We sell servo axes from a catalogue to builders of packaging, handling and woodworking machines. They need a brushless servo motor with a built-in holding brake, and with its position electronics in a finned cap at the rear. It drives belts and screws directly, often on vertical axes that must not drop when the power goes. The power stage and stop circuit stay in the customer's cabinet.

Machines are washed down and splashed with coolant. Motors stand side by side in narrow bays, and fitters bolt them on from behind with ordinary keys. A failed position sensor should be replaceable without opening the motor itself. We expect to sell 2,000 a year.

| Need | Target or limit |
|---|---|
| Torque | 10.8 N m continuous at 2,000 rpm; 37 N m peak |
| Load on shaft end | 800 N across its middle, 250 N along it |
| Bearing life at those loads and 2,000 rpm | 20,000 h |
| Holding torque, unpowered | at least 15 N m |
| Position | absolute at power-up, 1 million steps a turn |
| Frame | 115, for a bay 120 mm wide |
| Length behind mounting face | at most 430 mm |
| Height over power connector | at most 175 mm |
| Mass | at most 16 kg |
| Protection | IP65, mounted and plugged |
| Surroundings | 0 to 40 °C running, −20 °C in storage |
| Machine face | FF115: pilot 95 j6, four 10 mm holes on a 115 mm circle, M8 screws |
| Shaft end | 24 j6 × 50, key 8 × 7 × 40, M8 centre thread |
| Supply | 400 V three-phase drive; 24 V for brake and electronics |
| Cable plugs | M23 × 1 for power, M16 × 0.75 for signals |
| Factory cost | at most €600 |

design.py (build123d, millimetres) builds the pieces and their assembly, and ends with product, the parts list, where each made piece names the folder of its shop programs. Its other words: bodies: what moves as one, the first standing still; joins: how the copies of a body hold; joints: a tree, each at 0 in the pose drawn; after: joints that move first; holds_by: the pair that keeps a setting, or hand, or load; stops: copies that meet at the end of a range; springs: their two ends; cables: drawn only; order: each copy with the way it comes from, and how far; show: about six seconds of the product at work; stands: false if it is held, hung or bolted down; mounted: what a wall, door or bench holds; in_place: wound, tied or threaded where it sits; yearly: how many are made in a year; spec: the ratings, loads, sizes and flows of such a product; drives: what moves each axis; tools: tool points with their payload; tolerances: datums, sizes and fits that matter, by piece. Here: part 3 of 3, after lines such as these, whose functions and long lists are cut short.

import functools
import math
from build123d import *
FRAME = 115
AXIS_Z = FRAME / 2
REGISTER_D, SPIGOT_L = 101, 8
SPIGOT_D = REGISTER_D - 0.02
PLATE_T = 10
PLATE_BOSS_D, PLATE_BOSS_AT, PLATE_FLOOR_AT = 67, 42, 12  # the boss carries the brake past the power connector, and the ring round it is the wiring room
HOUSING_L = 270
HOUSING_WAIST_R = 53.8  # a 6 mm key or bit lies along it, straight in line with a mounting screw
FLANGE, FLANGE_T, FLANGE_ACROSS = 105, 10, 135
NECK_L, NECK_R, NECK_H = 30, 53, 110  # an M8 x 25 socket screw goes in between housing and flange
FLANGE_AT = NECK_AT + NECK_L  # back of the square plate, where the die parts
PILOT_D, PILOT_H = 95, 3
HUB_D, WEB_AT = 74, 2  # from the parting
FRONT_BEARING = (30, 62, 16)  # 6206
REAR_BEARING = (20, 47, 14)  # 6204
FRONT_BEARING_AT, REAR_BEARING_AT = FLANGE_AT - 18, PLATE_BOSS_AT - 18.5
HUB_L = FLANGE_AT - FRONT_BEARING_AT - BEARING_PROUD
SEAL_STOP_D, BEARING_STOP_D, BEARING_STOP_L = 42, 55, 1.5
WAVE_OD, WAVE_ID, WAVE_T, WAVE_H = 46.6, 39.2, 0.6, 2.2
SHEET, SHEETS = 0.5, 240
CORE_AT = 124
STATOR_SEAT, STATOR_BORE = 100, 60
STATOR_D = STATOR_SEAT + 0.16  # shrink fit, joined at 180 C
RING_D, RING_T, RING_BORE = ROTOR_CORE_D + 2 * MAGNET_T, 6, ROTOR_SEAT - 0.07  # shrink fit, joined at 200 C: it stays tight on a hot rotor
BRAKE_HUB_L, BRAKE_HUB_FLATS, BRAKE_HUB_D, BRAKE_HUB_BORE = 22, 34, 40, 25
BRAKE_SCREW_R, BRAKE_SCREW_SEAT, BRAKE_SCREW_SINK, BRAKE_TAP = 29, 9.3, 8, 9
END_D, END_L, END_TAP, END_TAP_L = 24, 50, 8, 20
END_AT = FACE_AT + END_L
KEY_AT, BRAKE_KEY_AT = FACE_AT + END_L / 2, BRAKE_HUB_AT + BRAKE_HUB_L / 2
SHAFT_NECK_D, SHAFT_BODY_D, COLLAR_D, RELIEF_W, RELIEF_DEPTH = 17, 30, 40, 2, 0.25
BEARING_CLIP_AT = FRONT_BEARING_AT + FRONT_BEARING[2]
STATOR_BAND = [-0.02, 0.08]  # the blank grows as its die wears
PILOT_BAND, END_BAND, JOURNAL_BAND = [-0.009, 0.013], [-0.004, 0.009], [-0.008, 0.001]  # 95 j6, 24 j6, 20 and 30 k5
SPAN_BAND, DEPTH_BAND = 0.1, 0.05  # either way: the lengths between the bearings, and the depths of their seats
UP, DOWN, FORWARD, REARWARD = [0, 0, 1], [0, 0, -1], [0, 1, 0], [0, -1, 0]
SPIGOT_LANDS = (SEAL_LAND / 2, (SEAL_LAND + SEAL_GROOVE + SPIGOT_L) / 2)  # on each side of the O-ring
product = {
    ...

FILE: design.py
    "tolerances": {
        "Housing": {"features": [
            {"at": [0, 0, CORE_AT], "d": STATOR_SEAT, "size": "H6"},
            *[{"at": [0, 0, z], "d": REGISTER_D, "size": "H7"} for z in (SPIGOT_L / 2, HOUSING_L - SPIGOT_L / 2)],
            {"at": [0, HOUSING_WAIST_R, HOUSING_L], "place": SPAN_BAND}]},
        "Stator lamination": {"features": [{"at": [STATOR_D / 2, 0, SHEET / 2], "size": STATOR_BAND}]},
        "Balance ring": {"features": [{"at": [0, 0, RING_T / 2], "d": RING_BORE, "size": "H7"}]},
        "Front flange": {"features": [
            *[{"at": [SPIGOT_D / 2, 0, -NECK_L - z], "size": "js6"} for z in SPIGOT_LANDS],
            {"at": [PILOT_D / 2, 0, FLANGE_T + PILOT_H / 2], "size": PILOT_BAND},
            {"at": [0, (FRONT_BEARING[1] + HUB_D) / 4, -HUB_L], "place": DEPTH_BAND / 2},
            {"at": [0, (FRONT_BEARING[1] + BEARING_STOP_D) / 4, BEARING_CLIP_AT - FLANGE_AT], "place": DEPTH_BAND / 2}]},
        "Rear plate": {"features": [
            *[{"at": [SPIGOT_D / 2, 0, PLATE_T + z], "size": "js7"} for z in SPIGOT_LANDS],
            {"at": [BRAKE_SCREW_R, 0, PLATE_BOSS_AT], "place": DEPTH_BAND},
            {"at": [WAVE_ID / 2, 0, REAR_BEARING_AT - WAVE_H], "place": DEPTH_BAND}]},
        "Shaft": {"features": [
            *[{"at": [d / 2, 0, at + width / 2], "size": JOURNAL_BAND} for (d, _, width), at in ((FRONT_BEARING, FRONT_BEARING_AT), (REAR_BEARING, REAR_BEARING_AT))],
            {"at": [END_D / 2, 0, KEY_AT], "size": END_BAND},
            {"at": [(FRONT_BEARING[0] + COLLAR_D) / 4, 0, FRONT_BEARING_AT], "place": SPAN_BAND / 2},
            {"at": [(REAR_BEARING[0] + BRAKE_HUB_BORE) / 4, 0, REAR_BEARING_AT + REAR_BEARING[2]], "place": SPAN_BAND / 2}]},
    },
    "stands": False,
    "mounted": ["Front flange-1"],
    "spec": {
        "size": [FRAME, None, None],
        "grams": 14500,
        "ip": 65,
        "mates": [["Front flange-1", "PCD 115"], ["Shaft-1", "M8"]],
        "loads": [{"on": "Shaft-1", "newtons": 800, "way": DOWN, "at": [0, KEY_AT, AXIS_Z]}, {"on": "Shaft-1", "newtons": 250, "way": REARWARD, "at": [0, END_AT, AXIS_Z]}, {"joint": "shaft", "newton_metres": 37}],
    },
}
